Kick-off memo: micro toy quadcopter with prop guards

We supply a large toy retailer that reopens our price every year. It wants a palm-sized quadcopter, ready to fly, for children and beginners to use in dry living rooms. Plan for 100,000 a year. The flying craft, without hand controller, charging lead and box, should cost us no more than EUR 9 ex works.

What the retailer asks:

- Ready to fly with its guards on, it fits the existing display tray: 90 x 90 mm, 30 mm high.
- Flying mass is at most 22 g.
- It flies for 5 minutes from a 3.7 V battery, at 6 W mean power.
- With the battery sagging at the end of a flight, full thrust is still at least 1.4 times the weight.
- It holds its height by itself.
- It may hit a flat wall at 1 m/s without the rotors touching the wall, and fall 1 m, level, onto a hard floor without damage.
- A customer can replace a broken rotor by hand and see which rotor goes where.
- It recharges within 45 minutes from our existing lead: 5 V, 500 mA, with a 2.5 x 0.7 mm barrel plug. The rotors must not be able to run while the lead is plugged in.
- It must pass EN 71-1 and EN IEC 62115, including the blocked-rotor case.

The 2.4 GHz hand controller exists and stays as it is.

We have moulding presses for plastics and rubber, a toolroom, punching and die-cutting presses, small lathes and mills, and an assembly hall. Our regular suppliers cover castings, springs, turned parts, sheet metal, fasteners, circuit boards, batteries, small motors, cable sets, printing and packaging. Use what the product needs.

Please come back with a layout, a parts list and a verdict on each point above.

**Design reasoning**

**What five minutes and a one-metre fall ask for**

1. **Battery.** Five minutes at 6 W is 0.5 Wh, or 135 mAh at 3.7 V. A 140 mAh pouch would make a lighter craft, but hover at up to 1.7 A would take 142 mAh and leave no reserve. I take 170 mAh, 7.7 mm thick and 4.9 g: with it the craft hovers on up to 1.85 A and takes 154 mAh, which leaves 16 mAh. At full throttle the craft draws about 3.3 A, so it is a 30C type (5.1 A). A 2C charge rating allows 0.34 A, which our 500 mA lead can give.

2. **Mass.** Four small motors weigh 6.6 g and the taped cell about 5 g. With thin shells and a light board I estimate 19.5 g, so each rotor carries 4.9 g in hover.

3. **Landing load.** A 19.5 g craft falling 1 m brings 0.0195 x 9.81 x 1 = 0.191 J. If the soft feet and the arms' own give stop it as springs over 2.4 mm, the peak is 2 x 0.191 / 0.0024 = 159 N, or 40 N a foot. This load, not flight, sizes the arms.

**Four rotors in a 90 mm tray**

4. **Rotor size.** Rotors of 35 mm on a 38 mm square leave 3 mm between neighbouring discs. With guards the craft is 79.75 mm wide. Rotors of 40 mm with the same gaps would cut ideal hover power by an eighth, but make it 89.75 mm wide and leave only 0.25 mm of play in the tray.

5. **Drive.** Each rotor sits directly on a brushed coreless motor, 6 mm across and 14 mm long. Brushless motors would last longer, but each needs a three-phase bridge where a brushed one needs a single transistor. The EUR 9 aim decides for brushed.
   - At 37,000 rpm a rotor takes about 0.3 mN m and lifts an estimated 8.7 g. The motor is rated at 0.3 mN m and stalls at 0.6.
   - Hover needs 0.3 x 4.9 / 8.7 = 0.17 mN m, a little over half the rating.
   - The motor's own bronze bushes carry the rotor.
   - Stall torque at the can's 3 mm radius is only 0.2 N, which the press fit in the shell takes.

6. **Blades.** They are cambered nylon plates, 0.5 mm thick over most of their length, with a pitch of 28° at the root and 12° at the tip. The hub's square bore, 0.74 mm across flats, grips the 0.8 mm shaft over about 4 mm, so a rotor pushes on by hand. One raised bar marks a clockwise rotor, two an anticlockwise one.

**Keeping the landing out of the circuit board**

7. **Frame.** The cheapest frame would be the X-shaped board itself. Its neck, beside the lead notch, is about 4 mm wide and 0.8 mm thick. A foot load of 40 N acting 5.6 mm further out gives 40 x 5.6 / (4 x 0.8² / 6) = 525 MPa, more than glass-epoxy stands. A 1.6 mm board would hold, but doubles the bare board's mass and still needs a cover and a battery cage. So two moulded shells carry the motors and clamp a 0.8 mm board between them.

8. **Belly shell, PA6.** Nylon fills the pod walls of 0.5 to 0.6 mm and lets the latch loops spring.
   - Each motor stands on a ledge 5.2 mm above the floor. Six ribs at 5.9 mm grip its 6 mm can.
   - The cell lies in a cage under the board, with 0.4 mm free on each side of the pouch.
   - The screw wells rise to 13.7 mm and carry the board.

9. **Canopy, ABS.** ABS gives a glossy coloured dome. Its crown, at 22.8 mm, stays about 2 mm under the blades. Four 1.4 x 5 mm screws on a 26 mm square clamp the board. They sit 8.5 mm inboard of the motors, so a loop and lug at each pod hold the arm tips shut. Marked rotors alone would not show a customer which arm each belongs on, so every arm carries the one or two raised bars of its rotor.

10. **Feet, silicone.** Each is pushed through a pod's floor from inside. Its shoulder bears under the floor, and its flange, 2 mm thick, lies 0.1 mm clear of the motor at rest. In the fall, 40 N on the shoulder's 1.2 mm² ring is about 35 MPa, more than silicone bears, so the foot is pushed against the motor's end cap. The shoulder must be widened, or the cap shown to stand the blow.

**Keeping walls off the blades**

11. **Guards, PA6.** Guards moulded onto the belly would save a joint, but one broken hoop would scrap the shell. I use four identical guards from one tool. The hoop reaches 20.9 mm from the motor axis, 3.4 mm beyond the blade tips. It lies just below the blades, and its spokes pass at least 2.2 mm under them.

12. **Guard joint.** Two square pegs, 1.1 mm across corners, crush into 1.0 mm holes in the canopy and stop the guard turning. Six ribs in the collar grip the top of the can, and a lip 0.3 mm above the can caps the motor.

**Power, leads and the blocked rotor**

13. **Current.** Four blocked motors would draw 4 x 1.5 = 6 A. The cell gives 8.5 A in a burst, but its plug has two pins of 2.5 A per pole. The controller therefore holds each motor to 1 A and stops all four after 0.2 s of stall.

14. **Charging.** The jack's break contact is in series with the slide switch, so a plug in the jack cuts the motor supply. The lead's 5 V must not reach the cell directly: a charger chip on the board feeds it at 0.34 A and stops at 4.2 V.

15. **Leads.** Both leads of a motor rise in grooves in its pod and come up through one notch in the board's edge. The board can then be lowered with nothing to thread. Keyed plugs prevent crossed polarity.

16. **Height and cell protection.** A pressure sensor holds height, with open-cell foam keeping rotor wash off its port. A PET sheet covers the pouch toward the board. A 2.5 mm foam pad, squeezed to 1.7 mm, holds the cell down.

**Making 100,000 a year**

- Shells, guards and rotors: injection moulded in two-plate tools. Windows and loops are formed by shut-offs, so no tool needs slides, which serves the price.
- Feet: compression-moulded silicone.
- Pads and cell shield: die cut from strip.
- Board: four layers, routed to shape and reflowed.
- Bought: motors, cell, tape, sensor, jack, switch, sockets, plugs and screws.

**Assembly and repair**

1. Push the feet, wetted with alcohol, through the pod floors.
2. Press in each motor, with its leads in the grooves and its plug laid over the arm's rim.
3. Lay the taped and shielded cell in the cage.
4. Lower the finished board over the cans. Press in the motor plugs, then the cell's.
5. Press on the canopy until it latches. Drive the screws from below.
6. Press on the guards, then each rotor on its own diagonal.

A rotor changes without opening anything. For the cell, take off rotors and guards, remove the screws, release the loops, lift off the canopy, unplug the leads and lift out the board.

**Check against the memo**

| Target | Verdict |
|---|---|
| 90 x 90 x 30 mm | Met as drawn: 79.75 x 79.75 x 28 mm |
| 22 g | 19.5 g estimated; to be weighed |
| 5 min, 6 W, 3.7 V | 6 W missed by estimate: hover at 1.75 to 1.85 A takes 6.5 to 6.8 W. This stays open: 40 mm rotors would bring 6.8 x 7/8 = 6.0 W at best, or the retailer must be asked to allow 6.8 W. Five minutes to be tested: at that current 170 mAh give 5.5 to 5.8 min from a full discharge |
| Thrust 1.4 x weight | To be tested: 4 x 7.2 g / 19.5 g = 1.48 estimated with the cell sagging; at the full 22 g it would be only 1.3, so the craft must stay below 20.5 g |
| Holds height | To be tested |
| Existing 2.4 GHz hand controller | Radio planned on the board; its link with the controller to be tested |
| Flat wall at 1 m/s | Hoop touches first. If two hoops stop the craft as springs within 3.4 mm, they share 0.0195 x 1² / 0.0034 = 5.7 N, or 2.9 N each; whether the 0.95 mm rods stand that has to be worked out, then tested |
| 1 m fall | To be tested, above all how much of the blow the feet pass on to the motors' end caps |
| Rotor changed by hand, its place visible | Place shown by the same one or two bars on rotor and arm; pull-off force to be tested |
| 45 min charge | To be tested: 170 / 340 h = 30 min plus the final taper, within the lead's 500 mA |
| No rotors on the lead | Break contact provided; to be tested |
| EN 71-1, EN IEC 62115 | Blocked-rotor case missed: it depends on firmware alone, and a motor cut-off that works without the controller has still to be worked out and tested. The rest to be tested |
| EUR 9 | Not costed; served by brushed motors, slide-free tools and one guard tool |

Weak spots I do not accept:

- The guard spokes are thin. One newton upward on a single spoke gives about 61 MPa, so moist nylon bends for good from roughly 0.8 N. The loads from crashes and children's hands have still to be worked out, and the spokes thickened to suit.
- About 18 mm stays open between neighbouring guards, so a thin chair leg or a child's finger can reach a rotor. The blades are also open from above. Toy quadcopters of this size are sold so, but the pack and the instructions must warn users to keep fingers, hair and eyes away, and what a blade at full speed does to a finger has to be tested before release.
- If the controller fails while a rotor is blocked, nothing holds that motor to 1 A, and 1.5² x 2.5 = 5.6 W heat its winding. The cut-off must tell 1.5 A blocked from 0.8 A at full throttle, also at part throttle and with the cell sagging, and yet let a motor start. Its circuit, limit and delay have to be worked out. The model below has no such cut-off, and the release waits for it.

design.py (build123d, millimetres) builds the pieces and their assembly, and ends with product, the parts list, where each made piece names the folder of its shop programs. Its other words: bodies: what moves as one, the first standing still; joins: how the copies of a body hold; joints: a tree, each at 0 in the pose drawn; holds_by: the pair that keeps a setting, or hand, or load; stops: copies that meet at the end of a range; cables: drawn only; order: each copy with the way it comes from, and how far; show: about six seconds of the product at work; in_place: wound, tied or threaded where it sits; yearly: how many are made in a year; spec: the ratings, loads, sizes and flows of such a product; drives: what moves each axis; balances: it walks, flies, swims or balances; tolerances: datums, sizes and fits that matter, by piece. Part 1 of 2:

FILE: design.py
"""Micro toy quadcopter with four rotor guards: two moulded shells clamp an X-shaped board, four coreless motors stand in their pods."""

import functools
import math
from bisect import bisect
from itertools import accumulate

from build123d import *


# Layout. Heights are above the floor; in a pod's own frame +x points away from the body.
MOTOR_PITCH = 38
POD_AT = MOTOR_PITCH / math.sqrt(2)
SCREW_PITCH = 26
SCREW_AT = SCREW_PITCH / math.sqrt(2)
ARMS = (-45, 45, 135, 225)
SEAM_Z = 14.5
WALL, CANOPY_WALL, ROOT_BLEND = 0.9, 1, 0.3
DRAFT = 2

# Body: four hollow sides run from the waist to the necks of the arms.
WAIST = 12.5
NECK_AT, NECK, NECK_BLEND = 23, 3.4, 1
ARM_END = 17
CROWN, CANOPY_RIDGE = 8.3, 3.2
KEEL, BELLY_RIDGE = 6.8, 3.5
CROWN_BLEND, FULLNESS, RIM_LEAN = 10, 0.4, 0.005

# Canopy
RING_R, RING_TOP, RING_EDGE = 4.35, 18, 0.4
RING_BORE = 6.1
BUMP_AT, BUMP_ANGLE, BUMP_BLEND, BUMP_HOLE = 4.2, 77, 0.2, 1
BUMP_R = 1.3
BUMP_LEAD = 0.15
LUG_R, LUG_TOP, LUG_SPAN, LUG_LEAD = 4.85, 15.5, 48, (0.25, 0.45)
BOSS_D, PILOT_D, PILOT_TOP = 2.9, 1.1, 18.2
ARM_MARK_AT, ARM_MARK_PITCH, ARM_MARK = 17, 1.5, (0.7, 3, 0.3)
JACK_NOTCH, SWITCH_NOTCH = (4.4, 4.4, 1.2), (4.4, 1.9, 0.4)

# Belly shell, in nylon, which fills the thin pod walls and lets the latch loops spring
CAGE_L, CAGE_W, CAGE_Z, CAGE_CORNER, CAGE_EDGE = 23.8, 18.8, 2.9, 1.2, 0.8
VENT_X, VENT_Y, VENT_WEB, VENT_PLATE, VENT_CORNER, VENT_HOLE, VENT_EDGE = 10.2, 7.6, 3.1, (12.4, 8.8), 0.8, 5.5, 0.3
CAGE_BLEND = 1
CUP_R, CUP_Z = 4.35, 10.5
CUP_BORE, POD_BORE, POD_GRIP = 7.2, 6.04, 4.5
POD_R, POD_SKIRT_Z, POD_Z = 3.65, 6.7, 2.4
FLOOR_R, FLOOR_TOP = 2.5, POD_Z + 0.7
DISH_D, DISH_DEPTH = 3.3, 0.15
RIB_AT, RIB_R, LEG_W = 3.4, 1, 2.3
GROOVE_AT, GROOVE_W, FUNNEL_AT, FUNNEL_R = 3.3, 0.8, 2.5, 1.4
LOOP_IN, LOOP_OUT, LOOP_Z, LOOP_TOP, LOOP_SPAN, LOOP_WINDOW, LOOP_SILL = 4.5, 5.15, 11.9, 16.8, 92, 60, 12.5
LOOP_CATCH, LOOP_CORNER = LUG_TOP + 0.25, 1
WELL_D, WELL_RIM_D, WELL_RIM_Z, WELL_SLOPE, SCREW_SEAT_Z = 3, 4.2, 9.9, 11, 12.6
SCREW_HEAD, SCREW_HEAD_H = 2.7, 1.15
SCREW_D, SCREW_L, SCREW_HOLE = 1.4, 5, 1.8

# Main board
BOARD_T = 0.8
BOARD_Z = SEAM_Z - BOARD_T
BOARD_PLAY, BOARD_RING_R, BOARD_HOLE, BOARD_CORNER = 0.3, 4.3, 6.3, 0.6
NECK_NOTCH_AT, NECK_NOTCH_Y, NECK_NOTCH_R = 21.3, -3.1, 1.5
CELL_NOTCH_W, CELL_NOTCH_Y = 6.6, 9.8
LIGHT_AT = (BOARD_RING_R + BOARD_HOLE / 2) / 2

# Sockets and plugs: Molex Pico-EZmate, 1.2 mm pitch, which mate from above; sizes from the middle of the land pattern, leads toward +x
PIN_PITCH, SOCKET_BACK, SOCKET_FRONT, SOCKET_SIDE, SOCKET_H = 1.2, -2, 2.5, 1.5, 1.55
SOCKET_WALL, SOCKET_FLOOR, PLUG_BACK, PLUG_DETENT, PLUG_PLAY = 0.6, 0.25, -1.2, (1, 0.3, 0.4), 0.03
MOTOR_SOCKET_AT, MOTOR_SOCKET_Y, CELL_SOCKET_X, CELL_SOCKET_Y, MOTOR_PINS, CELL_PINS = 13.2, -1, -0.6, 6.3, 2, 4

# Motor: 0614 coreless, 6 mm can, 0.8 mm shaft
MOTOR_D, MOTOR_L, MOTOR_Z = 6, 14, 5.2
MOTOR_TOP = MOTOR_Z + MOTOR_L
SHAFT_D, SHAFT_OUT = 0.8, 5
CRUSH_RIBS, CRUSH_D, CRUSH_SPAN, CRUSH_RAMP = 6, 5.9, 12, 0.5
CAN_WALL, CAP_H, CAP_SPIGOT, CAP_NOTCH_AT, SHAFT_Z = 0.25, 1.5, 0.7, 1.9, 0.7
TUBE_D, BUSH_D, BUSH_L, MAGNET_D, MAGNET_Z = 2, 1.6, 1.5, 4.4, 3.6
COIL_OUT, COIL_IN, COIL_Z, COIL_TOP, COIL_DISC, COMMUTATOR_D, SHAFT_FLOAT = 5.2, 4.7, 2.4, 13, 0.7, 1.4, 0.15

# Rotor; its own heights are from the blade plane.
ROTOR_D, BLADE_Z = 35, 25.6
HUB_D, HUB_DROP, BARREL_D, BARREL_H, DOME_D, DOME_TOP, VENT_D = 3.1, 5.9, 3.6, 1.7, 3.2, 2.4, 0.6
HUB_FLATS, HUB_CORNER, HUB_SEAT = 0.74, 0.15, MOTOR_TOP + SHAFT_OUT - BLADE_Z
# Rows of radius, chord, thickness and pitch angle. The blades are of nylon, 0.5 thick, as thin as the shop moulds
BLADE = ((1.1, 2.5, 0.7, 28), (3, 3, 0.6, 26), (5.5, 3.7, 0.5, 23), (8, 4.1, 0.5, 20), (10.5, 4.2, 0.5, 17), (13, 4, 0.5, 15),
         (15, 3.3, 0.5, 14), (16.3, 2.4, 0.5, 13), (17.1, 1.4, 0.42, 12), (ROTOR_D / 2, 0.5, 0.25, 12))
CAMBER, BLADE_EDGE, BLADE_NOSE, BLADE_TAIL = 0.06, 0.2, 0.12, 0.4
MARK_AT, MARK_PITCH, MARK = 4.2, 1, (0.4, 2, 0.08)
ROTOR_ANGLES = (0, 128, 62, 97)

# Guard; its own heights are from the underside of the collar.
COLLAR_Z, COLLAR_D, COLLAR_H, COLLAR_HOLE, COLLAR_EDGE = RING_TOP, 8.3, 2.7, 4.2, 0.4
COLLAR_PLAY, COLLAR_LEAD, END_PLAY = 0.1, 0.25, 0.3
PEG_PRESS, PEG_FLATS, PEG_L, PEG_LEAD, PEG_ROOT_D = 0.1, 0.8, 3.2, (0.25, 0.4), 1.3
KEY_W, KEY_FROM, KEY_AT, KEY_RISE = 0.9, 3.9, 5, 0.2
GUARD_R, GUARD_CORNER, SPOKE_ANGLE, ROD_D = 20.4, 2.8, BUMP_ANGLE, 0.95
SPOKE_Z, GUARD_RISE, GUARD_EASE = 0.9, 5.1, 1.2
SPOKE_ROOT, SPOKE_TAPER = (1.2, 1.75), (10, 20)

# Foot
FOOT_D, FOOT_END = 2.6, 0.7
FOOT_NECK, FOOT_FLANGE_D, FOOT_FLANGE_T = 2.3, 4.4, 2

# Cell: 3.7 V 170 mAh pouch, taped over its tab end
CELL_L, CELL_W = 21.2, 16.2
CELL_T, CELL_EDGE = 7.7, 1.2
TAPE_FROM, TAPE_T = 2.7, 0.1
CELL_Z = CAGE_Z + WALL + TAPE_T
TAB_L, TAB_T, GUARD_CIRCUIT = 3.2, 5.9, (2.6, 6, 7.5)
SHIELD_T, SHIELD_CORNER = 0.3, 1.5
PAD, PAD_AT = (8, 9, 2.5), (0, -1)
BAROMETER, BARO_FOAM, BARO_AT = (2.5, 2, 0.95), (4, 4, 2), (-3, 1.5)
FOAM_CORNER = 0.5
LEAD_D, CELL_LEAD_D = 0.45, 0.6

# Charging jack for a 2.5 x 0.7 mm barrel plug, and the slide switch
JACK_D, JACK_FACE, JACK_AXIS, JACK_BORE, JACK_PIN = 4, 12.5, 2.2, 2.7, 0.7
JACK_BODY, JACK_NOSE, JACK_DEPTH = (4.2, 4.4, 4.3), 3.6, 6.5
JACK_LEGS, LEG_D, LEG_HOLE = ((5.6, 0), (8.2, 0), (6.9, -1.6)), 0.7, 0.9  # centre pin, sleeve and break contact
SWITCH_BODY, SWITCH_X, SLIDER = (3, 6.8, 2), -8.9, (2, 3.4)
LEVER_W, LEVER_H, LEVER_Z, LEVER_TIP, LEVER_THROW = 1.4, 1.2, 15.5, -13.3, 2.2

UP = (Align.CENTER, Align.CENTER, Align.MIN)
LEAN = math.tan(math.radians(DRAFT))


def pods(z=0):
    return [Rot(0, 0, arm) * Pos(POD_AT, 0, z) for arm in ARMS]


def screws(z=0):
    return [Rot(0, 0, arm) * Pos(SCREW_AT, 0, z) for arm in ARMS]


def sockets(z=0):
    return [Rot(0, 0, arm) * Pos(MOTOR_SOCKET_AT, MOTOR_SOCKET_Y, z) for arm in ARMS]


def bumps():
    """The two places on a motor ring where the guard is pegged, under its side spokes."""
    return [Rot(0, 0, side * BUMP_ANGLE) * Pos(BUMP_AT, 0) for side in (1, -1)]


def turned(points, span=360, round_off=()):
    """A profile of (radius, height) turned about z, over a span centred on +x; round_off: (corner number, radius)."""
    with BuildPart() as part:
        with BuildSketch(Plane.XZ.rotated((0, 0, -span / 2))) as profile:
            Polygon(*points, align=None)
            for corner, radius in round_off:
                fillet(profile.vertices().sort_by_distance((*points[corner], 0))[0], radius)
        revolve(axis=Axis.Z, revolution_arc=span)
    return part.part


def side_line(inset):
    """The body's hollow side toward +y, as y over x, drawn in by inset; and how fast it spreads."""
    waist, neck = WAIST - inset, NECK - inset
    spread = ((NECK_AT + neck) ** 2 - 2 * waist**2) / (NECK_AT - neck) ** 2
    return (lambda x: math.sqrt(waist**2 + spread * x * x)), spread


@functools.cache
def dome(crown, ridge, inset=0):
    """The X-shaped dome on z = 0: crown high in the middle and ridge high at the necks. One eighth is lofted, then mirrored round."""
    edge, spread = side_line(inset)
    waist, crown, ridge = edge(0), crown - inset, ridge - inset

    def height(x, y):
        r = math.hypot(x, y)
        fill = (waist**2 - y * y + spread * x * x) * (waist**2 - x * x + spread * y * y) / (waist**2 - (1 - spread) * r * r / 2) ** 2
        top = crown - (crown - ridge) * (math.hypot(r, CROWN_BLEND) - CROWN_BLEND) / (math.hypot(NECK_AT, CROWN_BLEND) - CROWN_BLEND)
        return top * ((max(fill, 0) + RIM_LEAN) ** FULLNESS - RIM_LEAN**FULLNESS) / ((1 + RIM_LEAN) ** FULLNESS - RIM_LEAN**FULLNESS)

    def rib(x, steps=12):
        fine = [Vector(x, y := x + (edge(x) - x) * math.sin(k * math.pi / 800), height(x, y)) for k in range(401)]
        run = [0, *accumulate((b - a).length for a, b in zip(fine, fine[1:]))]
        spots = [(bisect(run, s := run[-1] * k / steps) - 1, s) for k in range(1, steps)]
        points = [fine[0], *(fine[i] + (fine[i + 1] - fine[i]) * ((s - run[i]) / (run[i + 1] - run[i])) for i, s in spots), Vector(x, edge(x), 0)]
        ways = [way.normalized() * (run[-1] / steps) for way in (fine[1] - fine[0], fine[-1] - fine[-2])]
        return Edge.make_spline(points, ways, parameters=list(range(steps + 1)), scale=False)

    skin = Shell.make_loft([Wire(rib(ARM_END * k / 12)) for k in range(13)]).face()
    tip = skin.edges().sort_by(Axis.X)[-1]
    top, foot = sorted((tip @ 0, tip @ 1), key=lambda p: -p.Z)
    end = Face(Wire([tip, Edge.make_line(foot, (ARM_END, ARM_END, 0)), Edge.make_line((ARM_END, ARM_END, 0), top)]))
    faces = [f.rotate(Axis.Z, turn) for face in (skin, end) for f in (face, face.mirror(Plane.YZ)) for turn in (0, 90, 180, 270)]
    rim = Wire([e for f in faces for e in f.edges() if abs((e @ 0.5).Z) < 1e-4])
    return Solid(Shell([*faces, Face(rim)])).fix()


def junction(builder):
    """The edges in which the last feature meets the dome, away from the seam."""
    return builder.edges(Select.NEW).filter_by(lambda edge: abs((edge @ 0.5).Z - SEAM_Z) > 0.01)


@functools.cache
def canopy_skin():
    """The canopy's outside: the dome, and at each arm a motor ring with two hollow bumps, a latch lug and the bars of its rotor."""
    with BuildPart() as ring:
        with BuildSketch(Plane.XY.offset(SEAM_Z)) as plan:
            Circle(RING_R)
            with Locations(bumps()):
                Circle(BUMP_R)
            fillet(plan.vertices().filter_by(lambda corner: abs(math.hypot(corner.X, corner.Y) - RING_R) < 0.01 and abs(corner.Y) > 1), BUMP_BLEND)
        extrude(amount=RING_TOP - SEAM_Z, taper=DRAFT / 2)
        fillet(ring.edges().group_by(Axis.Z)[-1], RING_EDGE)
    # one bar on the arm of a clockwise rotor, two on that of an anticlockwise one, as on the rotors themselves
    with BuildPart() as marks:
        with Locations([Rot(0, 0, arm) * Pos(ARM_MARK_AT + n * ARM_MARK_PITCH, 0, SEAM_Z + CANOPY_RIDGE) for k, arm in enumerate(ARMS) for n in range(1 + k % 2)]):
            Box(*ARM_MARK[:2], CROWN - CANOPY_RIDGE, align=UP)
        add(Pos(0, 0, SEAM_Z + ARM_MARK[2]) * dome(CROWN, CANOPY_RIDGE), mode=Mode.INTERSECT)
    with BuildPart() as skin:
        add(Pos(0, 0, SEAM_Z) * dome(CROWN, CANOPY_RIDGE))
        with Locations(pods()):
            add(ring.part)
        fillet(junction(skin), NECK_BLEND)
        with Locations(pods()):
            with Locations(bumps()):
                add(turned([(0, RING_TOP - BUMP_LEAD), (BUMP_HOLE / 2, RING_TOP - BUMP_LEAD), (BUMP_HOLE / 2 + BUMP_LEAD, RING_TOP), (0, RING_TOP)]), mode=Mode.SUBTRACT)
            add(turned([(RING_R - WALL, SEAM_Z), (LUG_R - LUG_LEAD[0], SEAM_Z), (LUG_R, SEAM_Z + LUG_LEAD[1]), (LUG_R - LEAN, LUG_TOP), (RING_R - WALL, LUG_TOP)], LUG_SPAN))
        add(marks.part)
    return skin.part


@functools.cache
def canopy_room():
    """All that is hollowed out of the canopy from below."""
    with BuildPart() as room:
        add(Pos(0, 0, SEAM_Z) * dome(CROWN, CANOPY_RIDGE, CANOPY_WALL))
        with Locations(pods()):
            add(turned([(0, SEAM_Z), (RING_R - 0.2, SEAM_Z), (RING_R - 0.2 + 5 * LEAN, SEAM_Z + 5), (0, SEAM_Z + 5)]), mode=Mode.SUBTRACT)
        fillet(junction(room), ROOT_BLEND)
        with Locations(pods()):
            add(turned([(0, SEAM_Z), (RING_BORE / 2 + 0.35, SEAM_Z), (RING_BORE / 2 + 0.05, SEAM_Z + 0.5), (RING_BORE / 2, RING_TOP + 1), (0, RING_TOP + 1)]))
            # each bump is open right through, and takes a peg of the guard
            with Locations(bumps()):
                add(turned([(0, SEAM_Z), (BUMP_HOLE / 2, SEAM_Z), (BUMP_HOLE / 2, RING_TOP - BUMP_LEAD), (0, RING_TOP - BUMP_LEAD)]))
        # screw bosses
        with Locations(screws()):
            add(turned([(0, SEAM_Z), (BOSS_D / 2, SEAM_Z), (BOSS_D / 2 + 3 * LEAN, SEAM_Z + 6), (0, SEAM_Z + 6)]), mode=Mode.SUBTRACT)
        fillet(junction(room), ROOT_BLEND)
        with Locations(screws()):
            add(turned([(0, SEAM_Z), (SCREW_D / 2, SEAM_Z), (PILOT_D / 2, SEAM_Z + 0.3), (PILOT_D / 2, PILOT_TOP), (0, PILOT_TOP)]))
        # notches for the jack and the switch lever
        for way, (wide, high, corner) in ((1, JACK_NOTCH), (-1, SWITCH_NOTCH)):
            with BuildSketch(Plane.YZ.offset(way * (WAIST - 4))) as notch:
                with Locations((0, SEAM_Z)):
                    Trapezoid(wide + 2 * LEAN * high, high, 90 - DRAFT, align=(Align.CENTER, Align.MIN))
                fillet(notch.vertices().group_by(Axis.Y)[-1], corner)
            extrude(amount=way * 6)
    return room.part


def make_canopy():
    with BuildPart() as canopy:
        add(canopy_skin())
        add(canopy_room(), mode=Mode.SUBTRACT)
    return canopy.part


def cage(inset):
    """The cell cage as a drafted block up to the seam, drawn in by inset."""
    with BuildPart() as block:
        with BuildSketch(Plane.XY.offset(CAGE_Z + inset)):
            RectangleRounded(CAGE_L - 2 * inset, CAGE_W - 2 * inset, max(CAGE_CORNER - inset, 0.5))
        extrude(amount=SEAM_Z - CAGE_Z - inset, taper=-DRAFT)
        fillet(block.edges().group_by(Axis.Z)[0], 0.3 if inset else CAGE_EDGE)
    return block.part


@functools.cache
def vents():
    """Four L-shaped windows and a round hole in the cage floor."""
    with BuildSketch() as windows:
        Rectangle(2 * VENT_X, 2 * VENT_Y)
        for size in (VENT_PLATE, (2 * VENT_X, VENT_WEB), (VENT_WEB, 2 * VENT_Y)):
            Rectangle(*size, mode=Mode.SUBTRACT)
        fillet(windows.vertices(), VENT_CORNER)
        Circle(VENT_HOLE / 2)
    return windows.sketch


@functools.cache
def belly_skin():
    """The belly's outside up to the seam: the keel, the cell cage, four screw wells and four ribbed pods."""
    with BuildPart() as pod:
        add(turned([(0, POD_Z), (POD_R - 0.12, POD_Z), (POD_R, CUP_Z), (CUP_R - 0.15, CUP_Z + 0.25), (CUP_R, SEAM_Z), (0, SEAM_Z)], round_off=[(3, 0.7)]))
        # four windows leave a cross-shaped floor on four legs
        with BuildSketch(Plane.XY.offset(POD_Z)) as windows:
            Circle(POD_R + 1)
            Circle(FLOOR_R, mode=Mode.SUBTRACT)
            Rectangle(4 * POD_R, LEG_W, mode=Mode.SUBTRACT)
            Rectangle(2 * RIB_R - 0.3, 4 * POD_R, mode=Mode.SUBTRACT)
            fillet(windows.vertices(), 0.3)
        extrude(amount=POD_SKIRT_Z - POD_Z, mode=Mode.SUBTRACT)
        # two round ribs, in which the motor's leads rise
        with Locations((0, RIB_AT), (0, -RIB_AT)):
            add(turned([(0, POD_Z), (RIB_R, POD_Z), (RIB_R + 0.1, BOARD_Z), (0, BOARD_Z)]))
        # a shallow dish, in which the foot's shoulder bears
        add(turned([(0, POD_Z), (DISH_D / 2, POD_Z), (DISH_D / 2 - DISH_DEPTH, POD_Z + DISH_DEPTH), (0, POD_Z + DISH_DEPTH)]), mode=Mode.SUBTRACT)
    with BuildPart() as rim:
        # the rim of a screw well slopes with the arm
        add(turned([(0, WELL_RIM_Z - 1), (WELL_RIM_D / 2 - LEAN, WELL_RIM_Z - 1), (WELL_RIM_D / 2 + 2 * LEAN, SCREW_SEAT_Z), (0, SCREW_SEAT_Z)]))
        split(bisect_by=Plane.XY.rotated((0, -WELL_SLOPE, 0)).offset(WELL_RIM_Z * math.cos(math.radians(WELL_SLOPE))))
        fillet(rim.faces().sort_by(Axis.Z)[0].edges(), 0.2)
    with BuildPart() as skin:
        add(Pos(0, 0, SEAM_Z) * Rot(180, 0, 0) * dome(KEEL, BELLY_RIDGE))
        add(cage(0))
        fillet(junction(skin), CAGE_BLEND)
        # the vents' outer edges are rounded
        extrude(Pos(0, 0, CAGE_Z) * vents(), WALL / 2, dir=(0, 0, 1), mode=Mode.SUBTRACT)
        fillet(skin.edges(Select.LAST).group_by(Axis.Z)[0], VENT_EDGE)
        with Locations(pods()):
            add(pod.part)
        with Locations(screws()):
            add(rim.part)
            add(turned([(0, WELL_RIM_Z - 2), (WELL_D / 2 + 3 * LEAN, WELL_RIM_Z - 2), (WELL_D / 2, SCREW_SEAT_Z), (0, SCREW_SEAT_Z)]), mode=Mode.SUBTRACT)
    return skin.part


def crush_ribs():
    """Ribs that grip a motor's can; they stand on its ledge and ramp in at the top."""
    crest, back, top = CRUSH_D / 2, MOTOR_D / 2 + 0.2, MOTOR_Z + POD_GRIP + CRUSH_RAMP
    rib = turned([(crest, MOTOR_Z), (back, MOTOR_Z), (back, top), (MOTOR_D / 2 + 0.1, top), (crest, top - CRUSH_RAMP)], CRUSH_SPAN)
    return [rib.rotate(Axis.Z, 360 * k / CRUSH_RIBS) for k in range(CRUSH_RIBS)]


@functools.cache
def belly_room():
    """All that is hollowed out of the belly from above."""
    with BuildPart() as seat:
        # from below: the foot's hole, the room for its flange, the motor's ledge, its bore, the cup and the board's seat
        add(turned([(0, POD_Z - 1), (FOOT_NECK / 2, POD_Z - 1), (FOOT_NECK / 2, FLOOR_TOP - 0.25), (FOOT_NECK / 2 + 0.25, FLOOR_TOP), (FLOOR_R + 0.04, FLOOR_TOP), (FLOOR_R + 0.08, MOTOR_Z),
                    (POD_BORE / 2, MOTOR_Z), (POD_BORE / 2 + 0.05, CUP_Z + 0.2), (CUP_BORE / 2 - 0.03, CUP_Z + 1.3),
                    (CUP_BORE / 2 + 0.03, BOARD_Z), (LOOP_IN + 0.1, BOARD_Z), (LOOP_IN + 0.15, SEAM_Z), (0, SEAM_Z)]))
        add(turned([(2, LOOP_SILL), (LOOP_IN, LOOP_SILL), (LOOP_IN, SEAM_Z), (2, SEAM_Z)], LOOP_WINDOW))
        add(crush_ribs(), mode=Mode.SUBTRACT)
        # grooves for the leads
        with BuildSketch(Plane.XY.offset(MOTOR_Z - 0.2)):
            SlotCenterToCenter(2 * GROOVE_AT, GROOVE_W, rotation=90)
        extrude(amount=SEAM_Z - MOTOR_Z + 0.2, taper=-DRAFT / 3)
        # a funnel leads from the cup into each groove
        with PolarLocations(FUNNEL_AT, 2, 90):
            add(turned([(0, CUP_Z - 1), (GROOVE_W / 4, CUP_Z - 1), (FUNNEL_R, CUP_Z + 1.1), (FUNNEL_R + 0.04, SEAM_Z), (0, SEAM_Z)]).rotate(Axis.Z, 180))
    with BuildPart() as room:
        add(Pos(0, 0, SEAM_Z) * Rot(180, 0, 0) * dome(KEEL, BELLY_RIDGE, WALL))
        add(cage(WALL))
        # the wells rise to carry the board
        with Locations(screws()):
            add(turned([(0, WELL_RIM_Z - 1), (WELL_RIM_D / 2 + 0.25, WELL_RIM_Z - 1), (WELL_RIM_D / 2 + 0.1, BOARD_Z), (0, BOARD_Z)], round_off=[(2, 0.5)]), mode=Mode.SUBTRACT)
        fillet(junction(room), ROOT_BLEND)
        with Locations(screws()):
            add(turned([(0, SCREW_SEAT_Z - 0.5), (SCREW_HOLE / 2, SCREW_SEAT_Z - 0.5), (SCREW_HOLE / 2, BOARD_Z + 0.1), (0, BOARD_Z + 0.1)]))
        with Locations(pods()):
            add(seat.part)
        extrude(Pos(0, 0, CAGE_Z - 0.2) * vents(), WALL + 0.4, dir=(0, 0, 1))
    return room.part


@functools.cache
def latch_loop():
    """The loop on a pod's outside that snaps over the canopy's lug; its top edge is the lead-in."""
    with BuildPart() as loop:
        add(turned([(CUP_R - 0.6, LOOP_Z), (CUP_R - 0.3, LOOP_Z), (LOOP_OUT - 0.05, LOOP_SILL + 0.6), (LOOP_OUT, BOARD_Z), (LOOP_OUT - 0.04, LOOP_TOP), (LUG_R + 0.05, LOOP_TOP),
                    (LOOP_IN, LOOP_TOP - 0.8), (LOOP_IN - 0.03, BOARD_Z), (CUP_R - 0.6, BOARD_Z)], LOOP_SPAN))
        add(turned([(2, LOOP_Z - 1), (LOOP_OUT + 1, LOOP_Z - 1), (LOOP_OUT + 1, LOOP_CATCH), (2, LOOP_CATCH)], LOOP_WINDOW), mode=Mode.SUBTRACT)
        for side in (1, -1):
            with BuildSketch(Plane.YZ.rotated((0, 0, side * LOOP_SPAN / 2))), Locations((0, LOOP_TOP)):
                Rectangle(2 * LOOP_CORNER - 0.1, 2 * LOOP_CORNER - 0.1)
                with Locations((-side * LOOP_CORNER, -LOOP_CORNER)):
                    Circle(LOOP_CORNER + 0.05, mode=Mode.SUBTRACT)
            extrude(amount=LOOP_OUT + 1, mode=Mode.SUBTRACT)
    return loop.part


def make_belly_shell():
    with BuildPart() as belly:
        add(belly_skin())
        add(belly_room(), mode=Mode.SUBTRACT)
        with Locations(pods()):
            add(latch_loop())
    return belly.part


def bowl(r):
    """Height of the guard's rods at radius r: they sweep up from the collar and level out in the arc."""
    run = GUARD_R - GUARD_EASE - COLLAR_D / 2
    rate = GUARD_RISE / (run * (run + GUARD_EASE))
    if r < GUARD_R - GUARD_EASE:
        return SPOKE_Z + rate * max(r - COLLAR_D / 2, 0) ** 2
    return SPOKE_Z + GUARD_RISE - rate * run / GUARD_EASE * (GUARD_R - r) ** 2


def spoke(plan, stations, flare=lambda r: 0):
    """A rod lofted along a line in plan and lifted onto the bowl; it widens and deepens toward the collar."""
    with BuildPart() as rod:
        for t in stations:
            at, way = plan @ t, plan % t
            r = at.length
            way += Vector(0, 0, (bowl(r + 1e-6) - bowl(r - 1e-6)) / 2e-6 * way.dot(at) / r)
            wide, high = (ROD_D + (size - ROD_D) * max((end - r) / (end - COLLAR_D / 2), 0) ** 1.5 for size, end in zip(SPOKE_ROOT, SPOKE_TAPER))
            with BuildSketch(Plane(at + Vector(0, 0, bowl(r)), x_dir=way.cross(Vector(0, 0, 1)).cross(way), z_dir=way)):
                Circle(0.5)
                scale(by=(high - 0.15 * min(flare(r), 1), wide + flare(r), 1))
        loft()
    return rod.part


def peg():
    """A square peg with a lead-in: its corners crush in a bump's round hole, and its flats leave them room. Its wider root runs up into the spoke"""
    shank, root = (BUMP_HOLE + PEG_PRESS) / 2, PEG_ROOT_D / 2
    with BuildPart() as pin:
        add(turned([(0, -PEG_L), (shank - PEG_LEAD[0], -PEG_L), (shank, PEG_LEAD[1] - PEG_L), (shank, 0), (root, 0), (root, PEG_ROOT_D), (0, PEG_ROOT_D)], round_off=[(5, root / 2)]))
        with BuildSketch():
            Circle(PEG_ROOT_D)
            Rectangle(PEG_FLATS, PEG_FLATS, mode=Mode.SUBTRACT)
        extrude(amount=-PEG_L, mode=Mode.SUBTRACT)
    return pin.part


def make_guard():
    start, straight = COLLAR_D / 2 - 0.25, math.sqrt((GUARD_R - GUARD_CORNER) ** 2 - GUARD_CORNER**2)
    arc = SPOKE_ANGLE - math.degrees(math.atan2(GUARD_CORNER, straight))
    polar = lambda r, angle: Vector(r, 0).rotate(Axis.Z, angle)
    with BuildLine() as plan:
        line = Line(polar(start, SPOKE_ANGLE), polar(straight, SPOKE_ANGLE))
        TangentArc(line @ 1, polar(GUARD_R, arc), tangent=line % 1)
    side = spoke(plan.wire(), [k / 24 for k in range(25)])
    middle = spoke(Edge.make_line((start, 0), (GUARD_R - 0.2, 0)), [1 - (1 - k / 16) ** 1.4 for k in range(17)], lambda r: 0.7 * max(r - GUARD_R + 1.8, 0) ** 2)
    with BuildPart() as hoop:
        with BuildSketch(Plane.XZ.rotated((0, 0, -arc))), Locations(Location((GUARD_R, bowl(GUARD_R)), 90)):
            Circle(ROD_D / 2)
        revolve(axis=Axis.Z, revolution_arc=2 * arc)
    with BuildPart() as guard:
        add(turned([(0, 0), (COLLAR_D / 2, 0), (COLLAR_D / 2, COLLAR_H), (0, COLLAR_H)], round_off=[(2, COLLAR_EDGE)]))
        add(turned([(0, COLLAR_H - 0.25), (COLLAR_HOLE / 2, COLLAR_H - 0.25), (COLLAR_HOLE / 2 + 0.25, COLLAR_H), (0, COLLAR_H)]), mode=Mode.SUBTRACT)
        add([hoop.part, middle, side, side.mirror(Plane.XZ)])
        with Locations(bumps()):
            add(peg())
        # key rib, which points along the arm and carries the gate
        with BuildSketch(Plane.XZ):
            Polygon((-KEY_FROM, 0), (-KEY_AT + 0.05, KEY_RISE), (-KEY_AT, SPOKE_Z), (-KEY_AT + 0.05, COLLAR_H - 0.8), (-KEY_FROM, COLLAR_H - 0.2), align=None)
        extrude(amount=KEY_W / 2, both=True)
        add(collar_bore(), mode=Mode.SUBTRACT)
    return guard.part


def collar_bore():
    """Six ribs grip the top of the motor's can; the lip above them caps the motor and lets the rotor's hub through"""
    lip, wall, crest = MOTOR_TOP + END_PLAY - COLLAR_Z, MOTOR_D / 2 + COLLAR_PLAY, CRUSH_D / 2
    with BuildPart() as bore:
        add(turned([(0, 0), (wall + COLLAR_LEAD, 0), (wall, COLLAR_LEAD), (wall - LEAN * (lip - COLLAR_LEAD), lip), (COLLAR_HOLE / 2 + 0.02, lip), (COLLAR_HOLE / 2, COLLAR_H - 0.25), (0, COLLAR_H - 0.25)]))
        with PolarLocations(0, CRUSH_RIBS):
            add(turned([(wall + COLLAR_LEAD + 0.1, 0), (wall + COLLAR_LEAD + 0.1, lip), (crest, lip), (crest, COLLAR_LEAD), (crest + COLLAR_LEAD, 0)], CRUSH_SPAN), mode=Mode.SUBTRACT)
    return bore.part


def mean_line(chord, u, hand):
    """A blade's camber line, from the leading edge (u = 0) to the trailing edge (u = 1)."""
    return Vector(hand * chord * (0.5 - u), 4 * CAMBER * chord * u * (1 - u))


def blade_plane(r, pitch, hand):
    return Plane.YZ.offset(r).rotated((hand * pitch, 0, 0))


def make_rotor(hand):
    """hand: 1 turns anticlockwise seen from above, -1 clockwise. The blades are cambered plates with a round nose and a tapered tail."""
    with BuildPart() as blade:
        for r, chord, thick, pitch in BLADE:
            shares = (0.02, 0.06, 0.12, 0.2, 0.35, 0.5, 0.65, 0.8, 0.92, 1)
            half = lambda u: Vector(0, thick / 2 * math.sqrt(1 - max(1 - u / BLADE_NOSE, 0) ** 2) - (thick - BLADE_EDGE) / 2 * max(1 - (1 - u) / BLADE_TAIL, 0) ** 2)
            outline = [*(mean_line(chord, u, hand) + half(u) for u in reversed(shares)), mean_line(chord, 0, hand), *(mean_line(chord, u, hand) - half(u) for u in shares)]
            with BuildSketch(blade_plane(r, pitch, hand)):
                with BuildLine():
                    Spline(*outline)
                    Line(outline[-1], outline[0])
                make_face()
        loft()
    with BuildPart() as marks:
        with Locations(*[(MARK_AT + k * MARK_PITCH, 0) for k in range(2 if hand > 0 else 1)]):
            Box(*MARK[:2], BARREL_D)
        add(Pos(0, 0, MARK[2]) * blade.part, mode=Mode.INTERSECT)
    with BuildPart() as rotor:
        with BuildSketch(Plane.YZ):
            with BuildLine():
                Polyline((0, DOME_TOP), (0, -HUB_DROP), (HUB_D / 2 - 0.06, -HUB_DROP), (HUB_D / 2 + 0.03, -BARREL_H / 2 - 0.5), (BARREL_D / 2 - 0.02, -BARREL_H / 2), (BARREL_D / 2, 0),
                         (BARREL_D / 2 - 0.02, BARREL_H / 2), (DOME_D / 2, BARREL_H / 2 + 0.2))
                RadiusArc((DOME_D / 2, BARREL_H / 2 + 0.2), (VENT_D / 2 + 0.1, DOME_TOP), -DOME_D / 2)
                Line((VENT_D / 2 + 0.1, DOME_TOP), (0, DOME_TOP))
            make_face()
        revolve(axis=Axis.Z)
        with PolarLocations(0, 2):
            add(blade.part)
        add(marks.part)
        add([hub_bore(), hub_vent()], mode=Mode.SUBTRACT)
    return rotor.part


def hub_bore():
    """Four flats grip the motor's shaft, and the corners take what it pushes aside; the shaft's end stops on the floor."""
    with BuildPart() as bore:
        with BuildSketch(Plane.XY.offset(-HUB_DROP)):
            RectangleRounded(HUB_FLATS, HUB_FLATS, HUB_CORNER)
        extrude(amount=HUB_DROP + HUB_SEAT)
        add(turned([(0, -HUB_DROP), (SHAFT_D / 2 + 0.3, -HUB_DROP), (SHAFT_D / 2 - 0.1, -HUB_DROP + 0.5), (0, -HUB_DROP + 0.5)]))
    return bore.part


def hub_vent():
    return turned([(0, HUB_SEAT), (VENT_D / 2 - 0.1, HUB_SEAT), (VENT_D / 2, DOME_TOP), (0, DOME_TOP)])


def make_rotor_a():
    return make_rotor(-1)


def make_rotor_b():
    return make_rotor(1)


def make_foot():
    """A push-in bumper: its shoulder bears under the pod's floor, and its flange lies on top, clear of the motor."""
    shoulder, top = POD_Z + DISH_DEPTH, FLOOR_TOP + FOOT_FLANGE_T
    with BuildPart() as foot:
        add(turned([(0, 0), (FOOT_D / 2 - 0.05, 0), (FOOT_D / 2, shoulder), (FOOT_NECK / 2, shoulder), (FOOT_NECK / 2, FLOOR_TOP), (FOOT_FLANGE_D / 2, FLOOR_TOP), (FOOT_FLANGE_D / 2, top), (0, top)],
                   round_off=[(1, FOOT_END), (6, 0.2)]))
    return foot.part


@functools.cache
def board_outline():
    edge, _ = side_line(WALL + BOARD_PLAY)
    with BuildSketch() as outline:
        with BuildLine():
            for turn in (0, 90, 180, 270):
                side = Spline(*[Vector(x, edge(x)).rotate(Axis.Z, turn) for x in (ARM_END * k / 8 for k in range(8, -9, -1))])
                Line(side @ 1, (side @ 0).rotate(Axis.Z, 90))
        make_face()
        with Locations(pods()):
            Circle(BOARD_RING_R)
        fillet([v for v in outline.vertices() if math.hypot(v.X, v.Y) < NECK_AT + 1], BOARD_CORNER)
        with Locations(pods()):
            Circle(BOARD_HOLE / 2, mode=Mode.SUBTRACT)
        # all the leads of one plug come up through one notch in the edge, so that nothing is threaded
        with Locations([Rot(0, 0, arm) * Pos(NECK_NOTCH_AT, NECK_NOTCH_Y) for arm in ARMS]):
            Circle(NECK_NOTCH_R, mode=Mode.SUBTRACT)
        with Locations((0, CELL_NOTCH_Y)):
            RectangleRounded(CELL_NOTCH_W, 4, BOARD_CORNER, align=(Align.CENTER, Align.MIN), mode=Mode.SUBTRACT)
    return outline.sketch


def make_main_board():
    with BuildPart() as board:
        with BuildSketch():
            add(board_outline())
            with Locations(screws()):
                Circle(SCREW_HOLE / 2, mode=Mode.SUBTRACT)
            with Locations(*JACK_LEGS):
                Circle(LEG_HOLE / 2, mode=Mode.SUBTRACT)
        extrude(amount=BOARD_T)
    return board.part


def plug(pins, play=0):
    """A plug with a detent on each side, grown by play."""
    width = (pins - 1) * PIN_PITCH + 2 * (SOCKET_SIDE - SOCKET_WALL + play)
    with BuildPart() as housing:
        with Locations((PLUG_BACK - play, 0, SOCKET_FLOOR)):
            Box(SOCKET_FRONT - PLUG_BACK + play, width, SOCKET_H - SOCKET_FLOOR, align=(Align.MIN, Align.CENTER, Align.MIN))
        with Locations((SOCKET_FRONT / 2, 0, SOCKET_H / 2)):
            Box(PLUG_DETENT[0] + 2 * play, width + 2 * PLUG_DETENT[1], PLUG_DETENT[2] + 2 * play)
    return housing.part


def socket(pins):
    with BuildPart() as header:
        with Locations((SOCKET_BACK, 0)):
            Box(SOCKET_FRONT - SOCKET_BACK, (pins - 1) * PIN_PITCH + 2 * SOCKET_SIDE, SOCKET_H, align=(Align.MIN, Align.CENTER, Align.MIN))
        add(plug(pins, PLUG_PLAY), mode=Mode.SUBTRACT)
    return header.part


def make_motor_socket():
    return socket(MOTOR_PINS)


def make_motor_plug():
    return plug(MOTOR_PINS)


def make_cell_socket():
    return socket(CELL_PINS)


def make_cell_plug():
    return plug(CELL_PINS)


def make_motor_can():
    """Steel can with the bearing tube that carries the magnet and both bushes."""
    with BuildPart() as can:
        add(turned([(MOTOR_D / 2 - CAN_WALL, CAP_H), (MOTOR_D / 2, CAP_H), (MOTOR_D / 2, MOTOR_L), (BUSH_D / 2, MOTOR_L), (BUSH_D / 2, MAGNET_Z), (TUBE_D / 2, MAGNET_Z),
                    (TUBE_D / 2, MOTOR_L - 2 * CAN_WALL), (MOTOR_D / 2 - CAN_WALL, MOTOR_L - 2 * CAN_WALL)], round_off=[(2, 0.3)]))
    return can.part


def make_motor_magnet():
    with BuildPart() as magnet:
        add(turned([(TUBE_D / 2, MAGNET_Z), (MAGNET_D / 2, MAGNET_Z), (MAGNET_D / 2, COIL_TOP), (TUBE_D / 2, COIL_TOP)]))
    return magnet.part


def make_motor_bush():
    with BuildPart() as bush:
        Cylinder(BUSH_D / 2, BUSH_L, align=UP)
        Hole(SHAFT_D / 2 + 0.015)
    return bush.part


def make_motor_end_cap():
    """Carries the brushes and the shaft's thrust seat; a lead leaves by each notch."""
    with BuildPart() as cap:
        add(turned([(0, 0), (MOTOR_D / 2 - 0.15, 0), (MOTOR_D / 2 - 0.05, 0.1), (MOTOR_D / 2 - 0.05, CAP_H), (MOTOR_D / 2 - CAN_WALL, CAP_H), (MOTOR_D / 2 - CAN_WALL, CAP_H + CAP_SPIGOT),
                    (COMMUTATOR_D / 2 + 0.3, CAP_H + CAP_SPIGOT), (COMMUTATOR_D / 2 + 0.3, SHAFT_Z), (0, SHAFT_Z)]))
        with PolarLocations(CAP_NOTCH_AT, 2, 90):
            Box(MOTOR_D, GROOVE_W, CAP_H, align=(Align.MIN, Align.CENTER, Align.MIN), mode=Mode.SUBTRACT)
    return cap.part


def make_motor_armature():
    """Shaft, commutator and the self-supporting copper cup that turns round the magnet; the commutator's hub bears the rotor's lift on the lower bush."""
    disc, thrust = COIL_Z + COIL_DISC, MAGNET_Z - SHAFT_FLOAT
    with BuildPart() as armature:
        add(turned([(0, SHAFT_Z), (SHAFT_D / 2, SHAFT_Z), (SHAFT_D / 2, CAP_H), (COMMUTATOR_D / 2, CAP_H), (COMMUTATOR_D / 2, COIL_Z), (COIL_OUT / 2, COIL_Z), (COIL_OUT / 2, COIL_TOP),
                    (COIL_IN / 2, COIL_TOP), (COIL_IN / 2, disc), (COMMUTATOR_D / 2, disc), (COMMUTATOR_D / 2, thrust), (SHAFT_D / 2, thrust),
                    (SHAFT_D / 2, MOTOR_L + SHAFT_OUT - 0.1), (SHAFT_D / 2 - 0.1, MOTOR_L + SHAFT_OUT), (0, MOTOR_L + SHAFT_OUT)]))
    return armature.part


def pouch(grow):
    """The cell's outside, grown all round: the pouch, its thinner tab end and the protection circuit on it."""
    with BuildPart() as cell:
        with Locations((-TAB_L / 2, 0, -grow)):
            Box(CELL_L - TAB_L + 2 * grow, CELL_W + 2 * grow, CELL_T + 2 * grow, align=UP)
        fillet(cell.edges(), CELL_EDGE + grow)
        with Locations(((CELL_L - TAB_L) / 2 - 1, 0, 0.6 - grow)):
            tab = Box(TAB_L + 2 + 2 * grow, CELL_W - 1 + 2 * grow, TAB_T - 0.6 + 2 * grow, align=UP, mode=Mode.PRIVATE)
        add(tab.fillet(0.6 + grow, tab.edges()))
        with Locations(((CELL_L - TAB_L) / 2 - 1, 0, TAB_T - 1)):
            Box(GUARD_CIRCUIT[0] + 1.2 + 2 * grow, GUARD_CIRCUIT[1] + 2 * grow, GUARD_CIRCUIT[2] - TAB_T + 1 + grow, align=UP)
    return cell.part


def make_cell():
    return pouch(0)


def make_tab_tape():
    with BuildPart() as tape:
        add(pouch(TAPE_T))
        split(bisect_by=Plane.YZ.offset(TAPE_FROM))
        add(pouch(0), mode=Mode.SUBTRACT)
    return tape.part


def make_cell_shield():
    """Stiff sheet over the whole pouch: it keeps the board's parts, pins and solder off the cell in a crash."""
    with BuildPart() as shield:
        with BuildSketch():
            RectangleRounded(CELL_L, CELL_W, SHIELD_CORNER)
        extrude(amount=SHIELD_T)
    return shield.part


def foam(size):
    with BuildPart() as pad:
        with BuildSketch():
            RectangleRounded(size[0], size[1], FOAM_CORNER)
        extrude(amount=size[2])
    return pad.part


def make_cell_pad():
    return foam(PAD)


def make_barometer_foam():
    return foam(BARO_FOAM)


def make_barometer():
    """Pressure sensor for the height hold; open-cell foam on its lid keeps the rotors' wash off the port."""
    with BuildPart() as sensor:
        Box(*BAROMETER, align=UP)
        with Locations((0.6, 0.4, BAROMETER[2])):
            Hole(0.15, 0.3)
    return sensor.part


def make_charging_jack():
    """Stands on the board's top face; the bore takes a 2.5 x 0.7 mm barrel plug."""
    with BuildPart() as jack:
        with Locations((JACK_FACE - JACK_NOSE - JACK_BODY[0] / 2, 0)):
            Box(*JACK_BODY, align=UP)
        with BuildSketch(Plane.YZ.offset(JACK_FACE)), Locations((0, JACK_AXIS)):
            Circle(JACK_D / 2)
        extrude(amount=-JACK_NOSE)
        with BuildSketch(Plane.YZ.offset(JACK_FACE)), Locations((0, JACK_AXIS)):
            Circle(JACK_BORE / 2)
        extrude(amount=-JACK_DEPTH, mode=Mode.SUBTRACT)
        chamfer(jack.edges().group_by(Axis.X)[-1], 0.15)
        with BuildSketch(), Locations(*JACK_LEGS):
            Circle(LEG_D / 2)
        extrude(amount=-BOARD_T - 0.3)
    return jack.part


def make_jack_pin():
    with BuildPart() as pin:
        with BuildSketch(Plane.YZ.offset(JACK_FACE - JACK_DEPTH)), Locations((0, JACK_AXIS)):
            Circle(JACK_PIN / 2)
        extrude(amount=JACK_DEPTH - 0.8)
        fillet(pin.edges().sort_by(Axis.X)[-1], 0.3)
    return pin.part


def make_switch():
    with BuildPart() as switch:
        Box(*SWITCH_BODY, align=UP)
        with Locations((0, 0, LEVER_Z - SEAM_Z)):
            Box(SLIDER[0] + 0.1, SLIDER[1] + LEVER_THROW, LEVER_H + 0.1, mode=Mode.SUBTRACT)
            Box(SWITCH_BODY[0], LEVER_W + LEVER_THROW + 0.2, LEVER_H + 0.1, align=(Align.MAX, Align.CENTER, Align.CENTER), mode=Mode.SUBTRACT)
    return switch.part


def make_switch_lever():
    with BuildPart() as lever:
        Box(SWITCH_X - LEVER_TIP, LEVER_W, LEVER_H, align=(Align.MAX, Align.CENTER, Align.CENTER))
        fillet(lever.edges().group_by(Axis.X)[0], 0.3)
        Box(*SLIDER, LEVER_H)
    return lever.part


def make_shell_screw():
    """Cross-head screw for plastics; its origin is under the head."""
    with BuildPart() as screw:
        add(turned([(0, -SCREW_L), (0.15, -SCREW_L), (SCREW_D / 2, -SCREW_L + 1.1), (SCREW_D / 2, 0), (SCREW_HEAD / 2, 0), (SCREW_HEAD / 2, SCREW_HEAD_H), (0, SCREW_HEAD_H)], round_off=[(5, 0.45)]))
        for turn in (0, 90):
            with BuildSketch(Plane.XZ.rotated((0, 0, turn))):
                Polygon((-0.9, SCREW_HEAD_H), (-0.3, 0.3), (0.3, 0.3), (0.9, SCREW_HEAD_H), align=None)
            extrude(amount=0.2, both=True, mode=Mode.SUBTRACT)
    return screw.part

if __name__ == "__main__":
    guard, foot, rotor_a, rotor_b, screw = make_guard(), make_foot(), make_rotor_a(), make_rotor_b(), make_shell_screw()
    can, magnet, bush, end_cap, armature = make_motor_can(), make_motor_magnet(), make_motor_bush(), make_motor_end_cap(), make_motor_armature()
    motor_socket, motor_plug, cell_inlet = make_motor_socket(), make_motor_plug(), Pos(CELL_SOCKET_X, CELL_SOCKET_Y, SEAM_Z) * Rot(0, 0, 90)
    hubs = [Location(p.position, (0, 0, angle)) for p, angle in zip(pods(BLADE_Z), ROTOR_ANGLES)]
    assembly = Compound(children=[
        make_belly_shell(),  # Belly shell-1
        make_canopy(),  # Canopy-1
        Pos(0, 0, BOARD_Z) * make_main_board(),  # Main board-1
        Pos(0, 0, SEAM_Z) * make_charging_jack(),  # Charging jack-1
        Pos(0, 0, SEAM_Z) * make_jack_pin(),  # Jack pin-1
        Pos(SWITCH_X, 0, SEAM_Z) * make_switch(),  # Switch-1
        Pos(SWITCH_X, LEVER_THROW / 2, LEVER_Z) * make_switch_lever(),  # Switch lever-1
        Pos(*BARO_AT, SEAM_Z) * make_barometer(),  # Barometer-1
        Pos(*BARO_AT, SEAM_Z + BAROMETER[2]) * make_barometer_foam(),  # Barometer foam-1
        Pos(*PAD_AT, BOARD_Z - PAD[2]) * make_cell_pad(),  # Cell pad-1
        Pos(0, 0, CELL_Z) * make_cell(),  # Cell-1
        Pos(0, 0, CELL_Z) * make_tab_tape(),  # Tab tape-1
        Pos(0, 0, CELL_Z + CELL_T + TAPE_T) * make_cell_shield(),  # Cell shield-1
        cell_inlet * make_cell_socket(),  # Cell socket-1
        cell_inlet * make_cell_plug(),  # Cell plug-1
        *[place * motor_socket for place in sockets(SEAM_Z)],  # Motor socket
        *[place * motor_plug for place in sockets(SEAM_Z)],  # Motor plug
        *[place * can for place in pods(MOTOR_Z)],  # Motor can
        *[place * magnet for place in pods(MOTOR_Z)],  # Motor magnet
        *[place * bush for z in (MAGNET_Z, MOTOR_L - BUSH_L) for place in pods(MOTOR_Z + z)],  # Motor bush
        *[place * end_cap for place in pods(MOTOR_Z)],  # Motor end cap
        *[place * armature for place in pods(MOTOR_Z)],  # Motor armature
        *[place * foot for place in pods()],  # Foot
        *[place * Rot(180, 0, 45) * screw for place in screws(SCREW_SEAT_Z)],  # Shell screw
        *[place * guard for place in pods(COLLAR_Z)],  # Guard
        *[place * rotor_a for place in hubs[0::2]],  # Rotor A
        *[place * rotor_b for place in hubs[1::2]],  # Rotor B
    ])


# The four corners in the order of ARMS; the switch is at the nose. A rotors turn clockwise seen from above, B rotors the other way.
CORNERS = ("rear left", "rear right", "front right", "front left")
ROTORS = ("Rotor A-1", "Rotor B-1", "Rotor A-2", "Rotor B-2")
HANDS = (-1, 1, -1, 1)
MOTOR = "coreless brushed DC motor 0614, 3.7 V 0.8 A, 38000 rpm under load"
JACK, SWITCH = "DC barrel jack 2.5 x 0.7 mm with break contact, 1 A", "slide switch SPDT with detent, 0.3 A"
# At 3.7 V a rotor turns at 37000 rpm, takes 0.3 mN m and lifts 8.7 g; with the cell's sag, 7.2 g at 33700 rpm. The craft hovers at 28000 rpm on up to 1.85 A.
# The peak is the motor's stall torque, at 1.5 A through its 2.5 ohms.
RATED_TORQUE, PEAK_TORQUE, TOP_RPM = 0.0003, 0.0006, 38000
FOUR = range(1, 5)
PEG_BAND = [-0.045, 0.045]


def copies(name):
    return [f"{name}-{k}" for k in FOUR]


def motor_parts(k):
    return [f"Motor can-{k}", f"Motor magnet-{k}", f"Motor bush-{k}", f"Motor bush-{k + 4}", f"Motor end cap-{k}", f"Motor armature-{k}"]


def lead(d, colour, way, place=Location()):
    turn = Rot(place.orientation)
    return {"d": d, "finish": f"{colour} plastic", "through": [["frame", list((place * Pos(at)).position), list((turn * Pos(heading)).position)] for at, heading in way]}


def motor_lead(pod, side, colour):
    """From the end cap up the rib's groove and a quarter turn round the cup. The plus lead (side 1) crosses under the board's neck;
    both come up through its notch and pass on that side of the screw boss to the plug."""
    rise, level, notch, boss = GROOVE_AT + 0.02, SEAM_Z + SOCKET_H / 2, NECK_NOTCH_AT - POD_AT, SCREW_AT - POD_AT
    cup = [((0, CAP_NOTCH_AT, MOTOR_Z + 0.25), (0, 1, 0)), ((0, rise, MOTOR_Z + 1.7), (0, 0, 1)), ((0, rise, CUP_Z + 0.4), (0, 0, 1)), ((-2.4, 2.25, BOARD_Z - 0.3), (-0.6, -0.8, 0.05))]
    if side > 0:
        neck = [((notch + 0.8, -0.2, BOARD_Z - 1), (-0.15, -0.95, -0.15)), ((notch - 0.7, NECK_NOTCH_Y + 0.75, BOARD_Z + 0.3), (-0.3, -0.25, 1)), ((boss + 0.35, -2.5, level), (-1, 0.25, -0.05))]
    else:
        neck = [((notch + 1.3, -1.45, BOARD_Z - 0.55), (-0.85, -0.15, 0)), ((notch - 0.1, NECK_NOTCH_Y + 0.9, BOARD_Z + 0.3), (-0.35, -0.4, 0.85)), ((boss + 0.3, -2.35, level + 0.75), (-1, -0.15, -0.05))]
    mouth = ((MOTOR_SOCKET_AT + SOCKET_FRONT - POD_AT, MOTOR_SOCKET_Y + side * PIN_PITCH / 2, level), (-1, 0, 0))
    return lead(LEAD_D, colour, [*([(x, side * y, z) for x, y, z in pair] for pair in cup), *neck, mouth], pod)


def cell_lead(pin, colour):
    """From the protection circuit out of the tab end, along the cell's side, and up through the board's notch to the plug; the red pair lies over the black."""
    x, lane, z = CELL_SOCKET_X + ((CELL_PINS - 1) / 2 - pin) * PIN_PITCH, 0.65 * (1 - pin % 2), CELL_Z + CELL_T - 0.65 * (pin // 2)
    bend, level = 3 * CELL_LEAD_D + 0.15, SEAM_Z + SOCKET_H / 2
    mouth, tab, side = CELL_SOCKET_Y + SOCKET_FRONT, CELL_L / 2 - TAB_L + 1, CELL_W / 2 + 0.45 + lane
    way = [((tab + lane, GUARD_CIRCUIT[1] / 2, z - 0.6), (0, 1, 0)), ((tab + lane, CELL_W / 2 - 1.7, z - 0.6), (0, 1, 0)), ((tab - 2.2, side, z - 0.2), (-1, 0, 0.1)),
           ((x + 3.4, side + 0.05, z - 0.15), (-1, 0.25, 0.1)), ((x + 0.6, mouth + bend, BOARD_Z - 0.2), (-0.45, -0.1, 1)), ((x, mouth, level), (0, -1, 0))]
    return lead(CELL_LEAD_D, colour, way)


def spin(turns):
    return {f"{corner} rotor": 360 * hand * n for corner, hand, n in zip(CORNERS, HANDS, turns)}


product = {
    "name": "Micro toy quadcopter with prop guards",
    "yearly": 100000,
    "pieces": {
        "Belly shell": {"folder": "belly_shell", "material": "PA6", "finish": "#1c1c1f plastic"},
        "Canopy": {"folder": "canopy", "material": "ABS", "finish": "#dc1f26 plastic"},
        "Guard": {"folder": "guard", "material": "PA6", "finish": "#26262a plastic"},
        "Rotor A": {"folder": "rotor_a", "material": "PA6", "finish": "#f2552c plastic"},
        "Rotor B": {"folder": "rotor_b", "material": "PA6", "finish": "#f2552c plastic"},
        "Foot": {"folder": "foot", "material": "silicone", "finish": "#e4ded6 plastic"},
        "Main board": {"folder": "main_board", "material": "FR4", "finish": "#2f6b3c plastic"},
        "Cell pad": {"folder": "cell_pad", "material": "foam", "finish": "dark grey plastic"},
        "Cell shield": {"folder": "cell_shield", "material": "PET", "finish": "white plastic"},
        "Barometer foam": {"folder": "barometer_foam", "material": "foam", "finish": "dark grey plastic"},
        "Motor can": {"bought": MOTOR, "material": "steel", "finish": "nickel", "grams": 0.55},
        "Motor magnet": {"bought": MOTOR, "material": "steel", "finish": "blackened steel", "grams": 0.75},
        "Motor bush": {"bought": MOTOR, "material": "sintered bronze", "finish": "bronze", "grams": 0.015},
        "Motor end cap": {"bought": MOTOR, "material": "PA6", "finish": "#ece6d8 plastic", "grams": 0.05},
        "Motor armature": {"bought": MOTOR, "material": "copper", "finish": "copper", "grams": 0.27},
        "Cell": {"bought": "LiPo pouch cell 3.7 V 170 mAh 30C (50C burst, 2C charge) with protection circuit and 10k NTC thermistor", "finish": "aluminium", "grams": 4.9},
        "Tab tape": {"bought": "polyimide tape 0.1 mm", "finish": "#d9a80e plastic", "grams": 0.05},
        "Barometer": {"bought": "pressure sensor BMP280, 3 V", "finish": "nickel", "grams": 0.01},
        "Charging jack": {"bought": JACK, "finish": "black plastic", "grams": 0.2},
        "Jack pin": {"bought": JACK, "material": "brass", "finish": "nickel", "grams": 0.02},
        "Switch": {"bought": SWITCH, "finish": "nickel", "grams": 0.1},
        "Switch lever": {"bought": SWITCH, "finish": "#d8cba4 plastic", "grams": 0.01},
        "Motor socket": {"bought": "socket Molex Pico-EZmate 78171-0002, 2.5 A a pin", "finish": "black plastic", "grams": 0.03},
        "Motor plug": {"bought": "plug Molex Pico-EZmate 78172-0002, 2.5 A a pin", "finish": "white plastic", "grams": 0.02},
        "Cell socket": {"bought": "socket Molex Pico-EZmate 78171-0004, 2.5 A a pin", "finish": "black plastic", "grams": 0.05},
        "Cell plug": {"bought": "plug Molex Pico-EZmate 78172-0004, 2.5 A a pin", "finish": "white plastic", "grams": 0.04},
        "Shell screw": {"bought": "TAPPING 1.4x5", "finish": "nickel"},
    },
    "bodies": {"frame": ["Belly shell-1"], "lever": ["Switch lever-1"], **{corner: [rotor, f"Motor armature-{k}"] for k, corner, rotor in zip(FOUR, CORNERS, ROTORS)}},
    "joins": [
        ["Canopy-1", "Belly shell-1", "snap"],
        ["Charging jack-1", "Main board-1", "solder"],
        ["Switch-1", "Main board-1", "solder"],
        ["Barometer-1", "Main board-1", "solder"],
        ["Barometer foam-1", "Barometer-1", "glue"],  # one dab on the lid, clear of the port
        ["Cell pad-1", "Main board-1", "glue"],  # self-adhesive on its upper face; drawn free, it is squeezed by 32 % and holds the cell down in its cage
        ["Tab tape-1", "Cell-1", "glue"],
        ["Cell shield-1", "Tab tape-1", "glue"],
        ["Cell socket-1", "Main board-1", "solder"],
        ["Cell plug-1", "Cell socket-1", "snap"],
        *[[f"Motor socket-{k}", "Main board-1", "solder"] for k in FOUR],
        *[[f"Motor plug-{k}", f"Motor socket-{k}", "snap"] for k in FOUR],
        *[[f"Foot-{k}", "Belly shell-1", "snap"] for k in FOUR],
        # six ribs grip a motor and take its torque and thrust; it stands between the pod's ledge and the lip of the guard's collar
        *[[f"Motor can-{k}", "Belly shell-1", "press"] for k in FOUR],
        # a guard sits on its ring and is held twice: by two pegs in the bumps, which also keep it from turning, and by its collar's ribs on the steel can
        *[[f"Guard-{k}", holder, "press"] for k in FOUR for holder in ("Canopy-1", f"Motor can-{k}")],
        *[[rotor, f"Motor armature-{k}", "press"] for k, rotor in zip(FOUR, ROTORS)],
    ],
    "joints": [
        *[{"name": f"{corner} rotor", "type": "hinge", "on": "frame", "moves": corner, "at": list(pod.position), "axis": [0, 0, 1]} for corner, pod in zip(CORNERS, pods(MOTOR_TOP))],
        {"name": "power", "type": "slide", "on": "frame", "moves": "lever", "at": [SWITCH_X, LEVER_THROW / 2, LEVER_Z], "axis": [0, -1, 0], "range": [0, LEVER_THROW], "holds_by": ["Switch lever-1", "Switch-1"]},
    ],
    "stops": [{"joint": "power", "at": end, "between": ["Switch lever-1", "Switch-1"]} for end in (0, LEVER_THROW)],
    "drives": [{"joint": f"{corner} rotor", "by": [f"Motor can-{k}", f"Motor armature-{k}"], "rated": RATED_TORQUE, "peak": PEAK_TORQUE, "speed": 6 * TOP_RPM} for k, corner in zip(FOUR, CORNERS)],
    "balances": True,
    # The pegs, across their corners, and their holes are held as closely as the moulds allow, evenly about their sizes, so that every pair grips.
    "tolerances": {
        "Guard": {"features": [{"at": list(bump.position - Vector(0, 0, PEG_L / 2)), "d": BUMP_HOLE + PEG_PRESS, "size": PEG_BAND} for bump in bumps()]},
        "Canopy": {"features": [{"at": list((pod * bump).position), "d": BUMP_HOLE, "size": PEG_BAND} for pod in pods(RING_TOP - PEG_L / 2) for bump in bumps()]},
    },
    # Rails: BAT, 3.7 V from the cell by two red and two black leads to the keyed socket BT1: 3.3 A at full throttle (the cell gives 5.1 A), 6 A with all rotors blocked (it gives 8.5 A in a burst).
    #        The cell's own circuit guards against shorts, overcharge and deep discharge, and reads the cell's thermistor: it takes charge only from 0 to 45 C.
    #        +5V, 5 V 0.34 A, from the jack to the charger U6, which feeds BAT at 0.34 A and stops at 4.2 V.
    #        VM, 3.7 V 3.3 A (6 A peak), from BAT through Q5, whose gate the slide switch and the jack's break contact pull down in series: switching off, or a plug in the jack, cuts all four drives.
    #        +3V0, 3 V 40 mA, from VM by the regulator U5, for the controller U1, the radio U2, the inertial sensor U3 and the barometer U4.
    # Motors: on the keyed sockets J11 to J14 (rear left, rear right, front right, front left), 0.8 A each from VM, 1.5 A blocked; Q1 to Q4 (5.7 A) pulse their low sides.
    #        The controller reads each current at a shunt, R41 to R44, holds it to 1 A, and stops all four when one rotor has been blocked for 0.2 s.
    #        Clockwise motors have red and blue leads, the others white and black.
    "cables": [
        *[motor_lead(pod, side, colour) for pod, hand in zip(pods(), HANDS) for side, colour in zip((1, -1), ("red", "blue") if hand < 0 else ("white", "black"))],
        *[cell_lead(pin, colour) for pin, colour in enumerate(("red", "red", "black", "black"))],
    ],
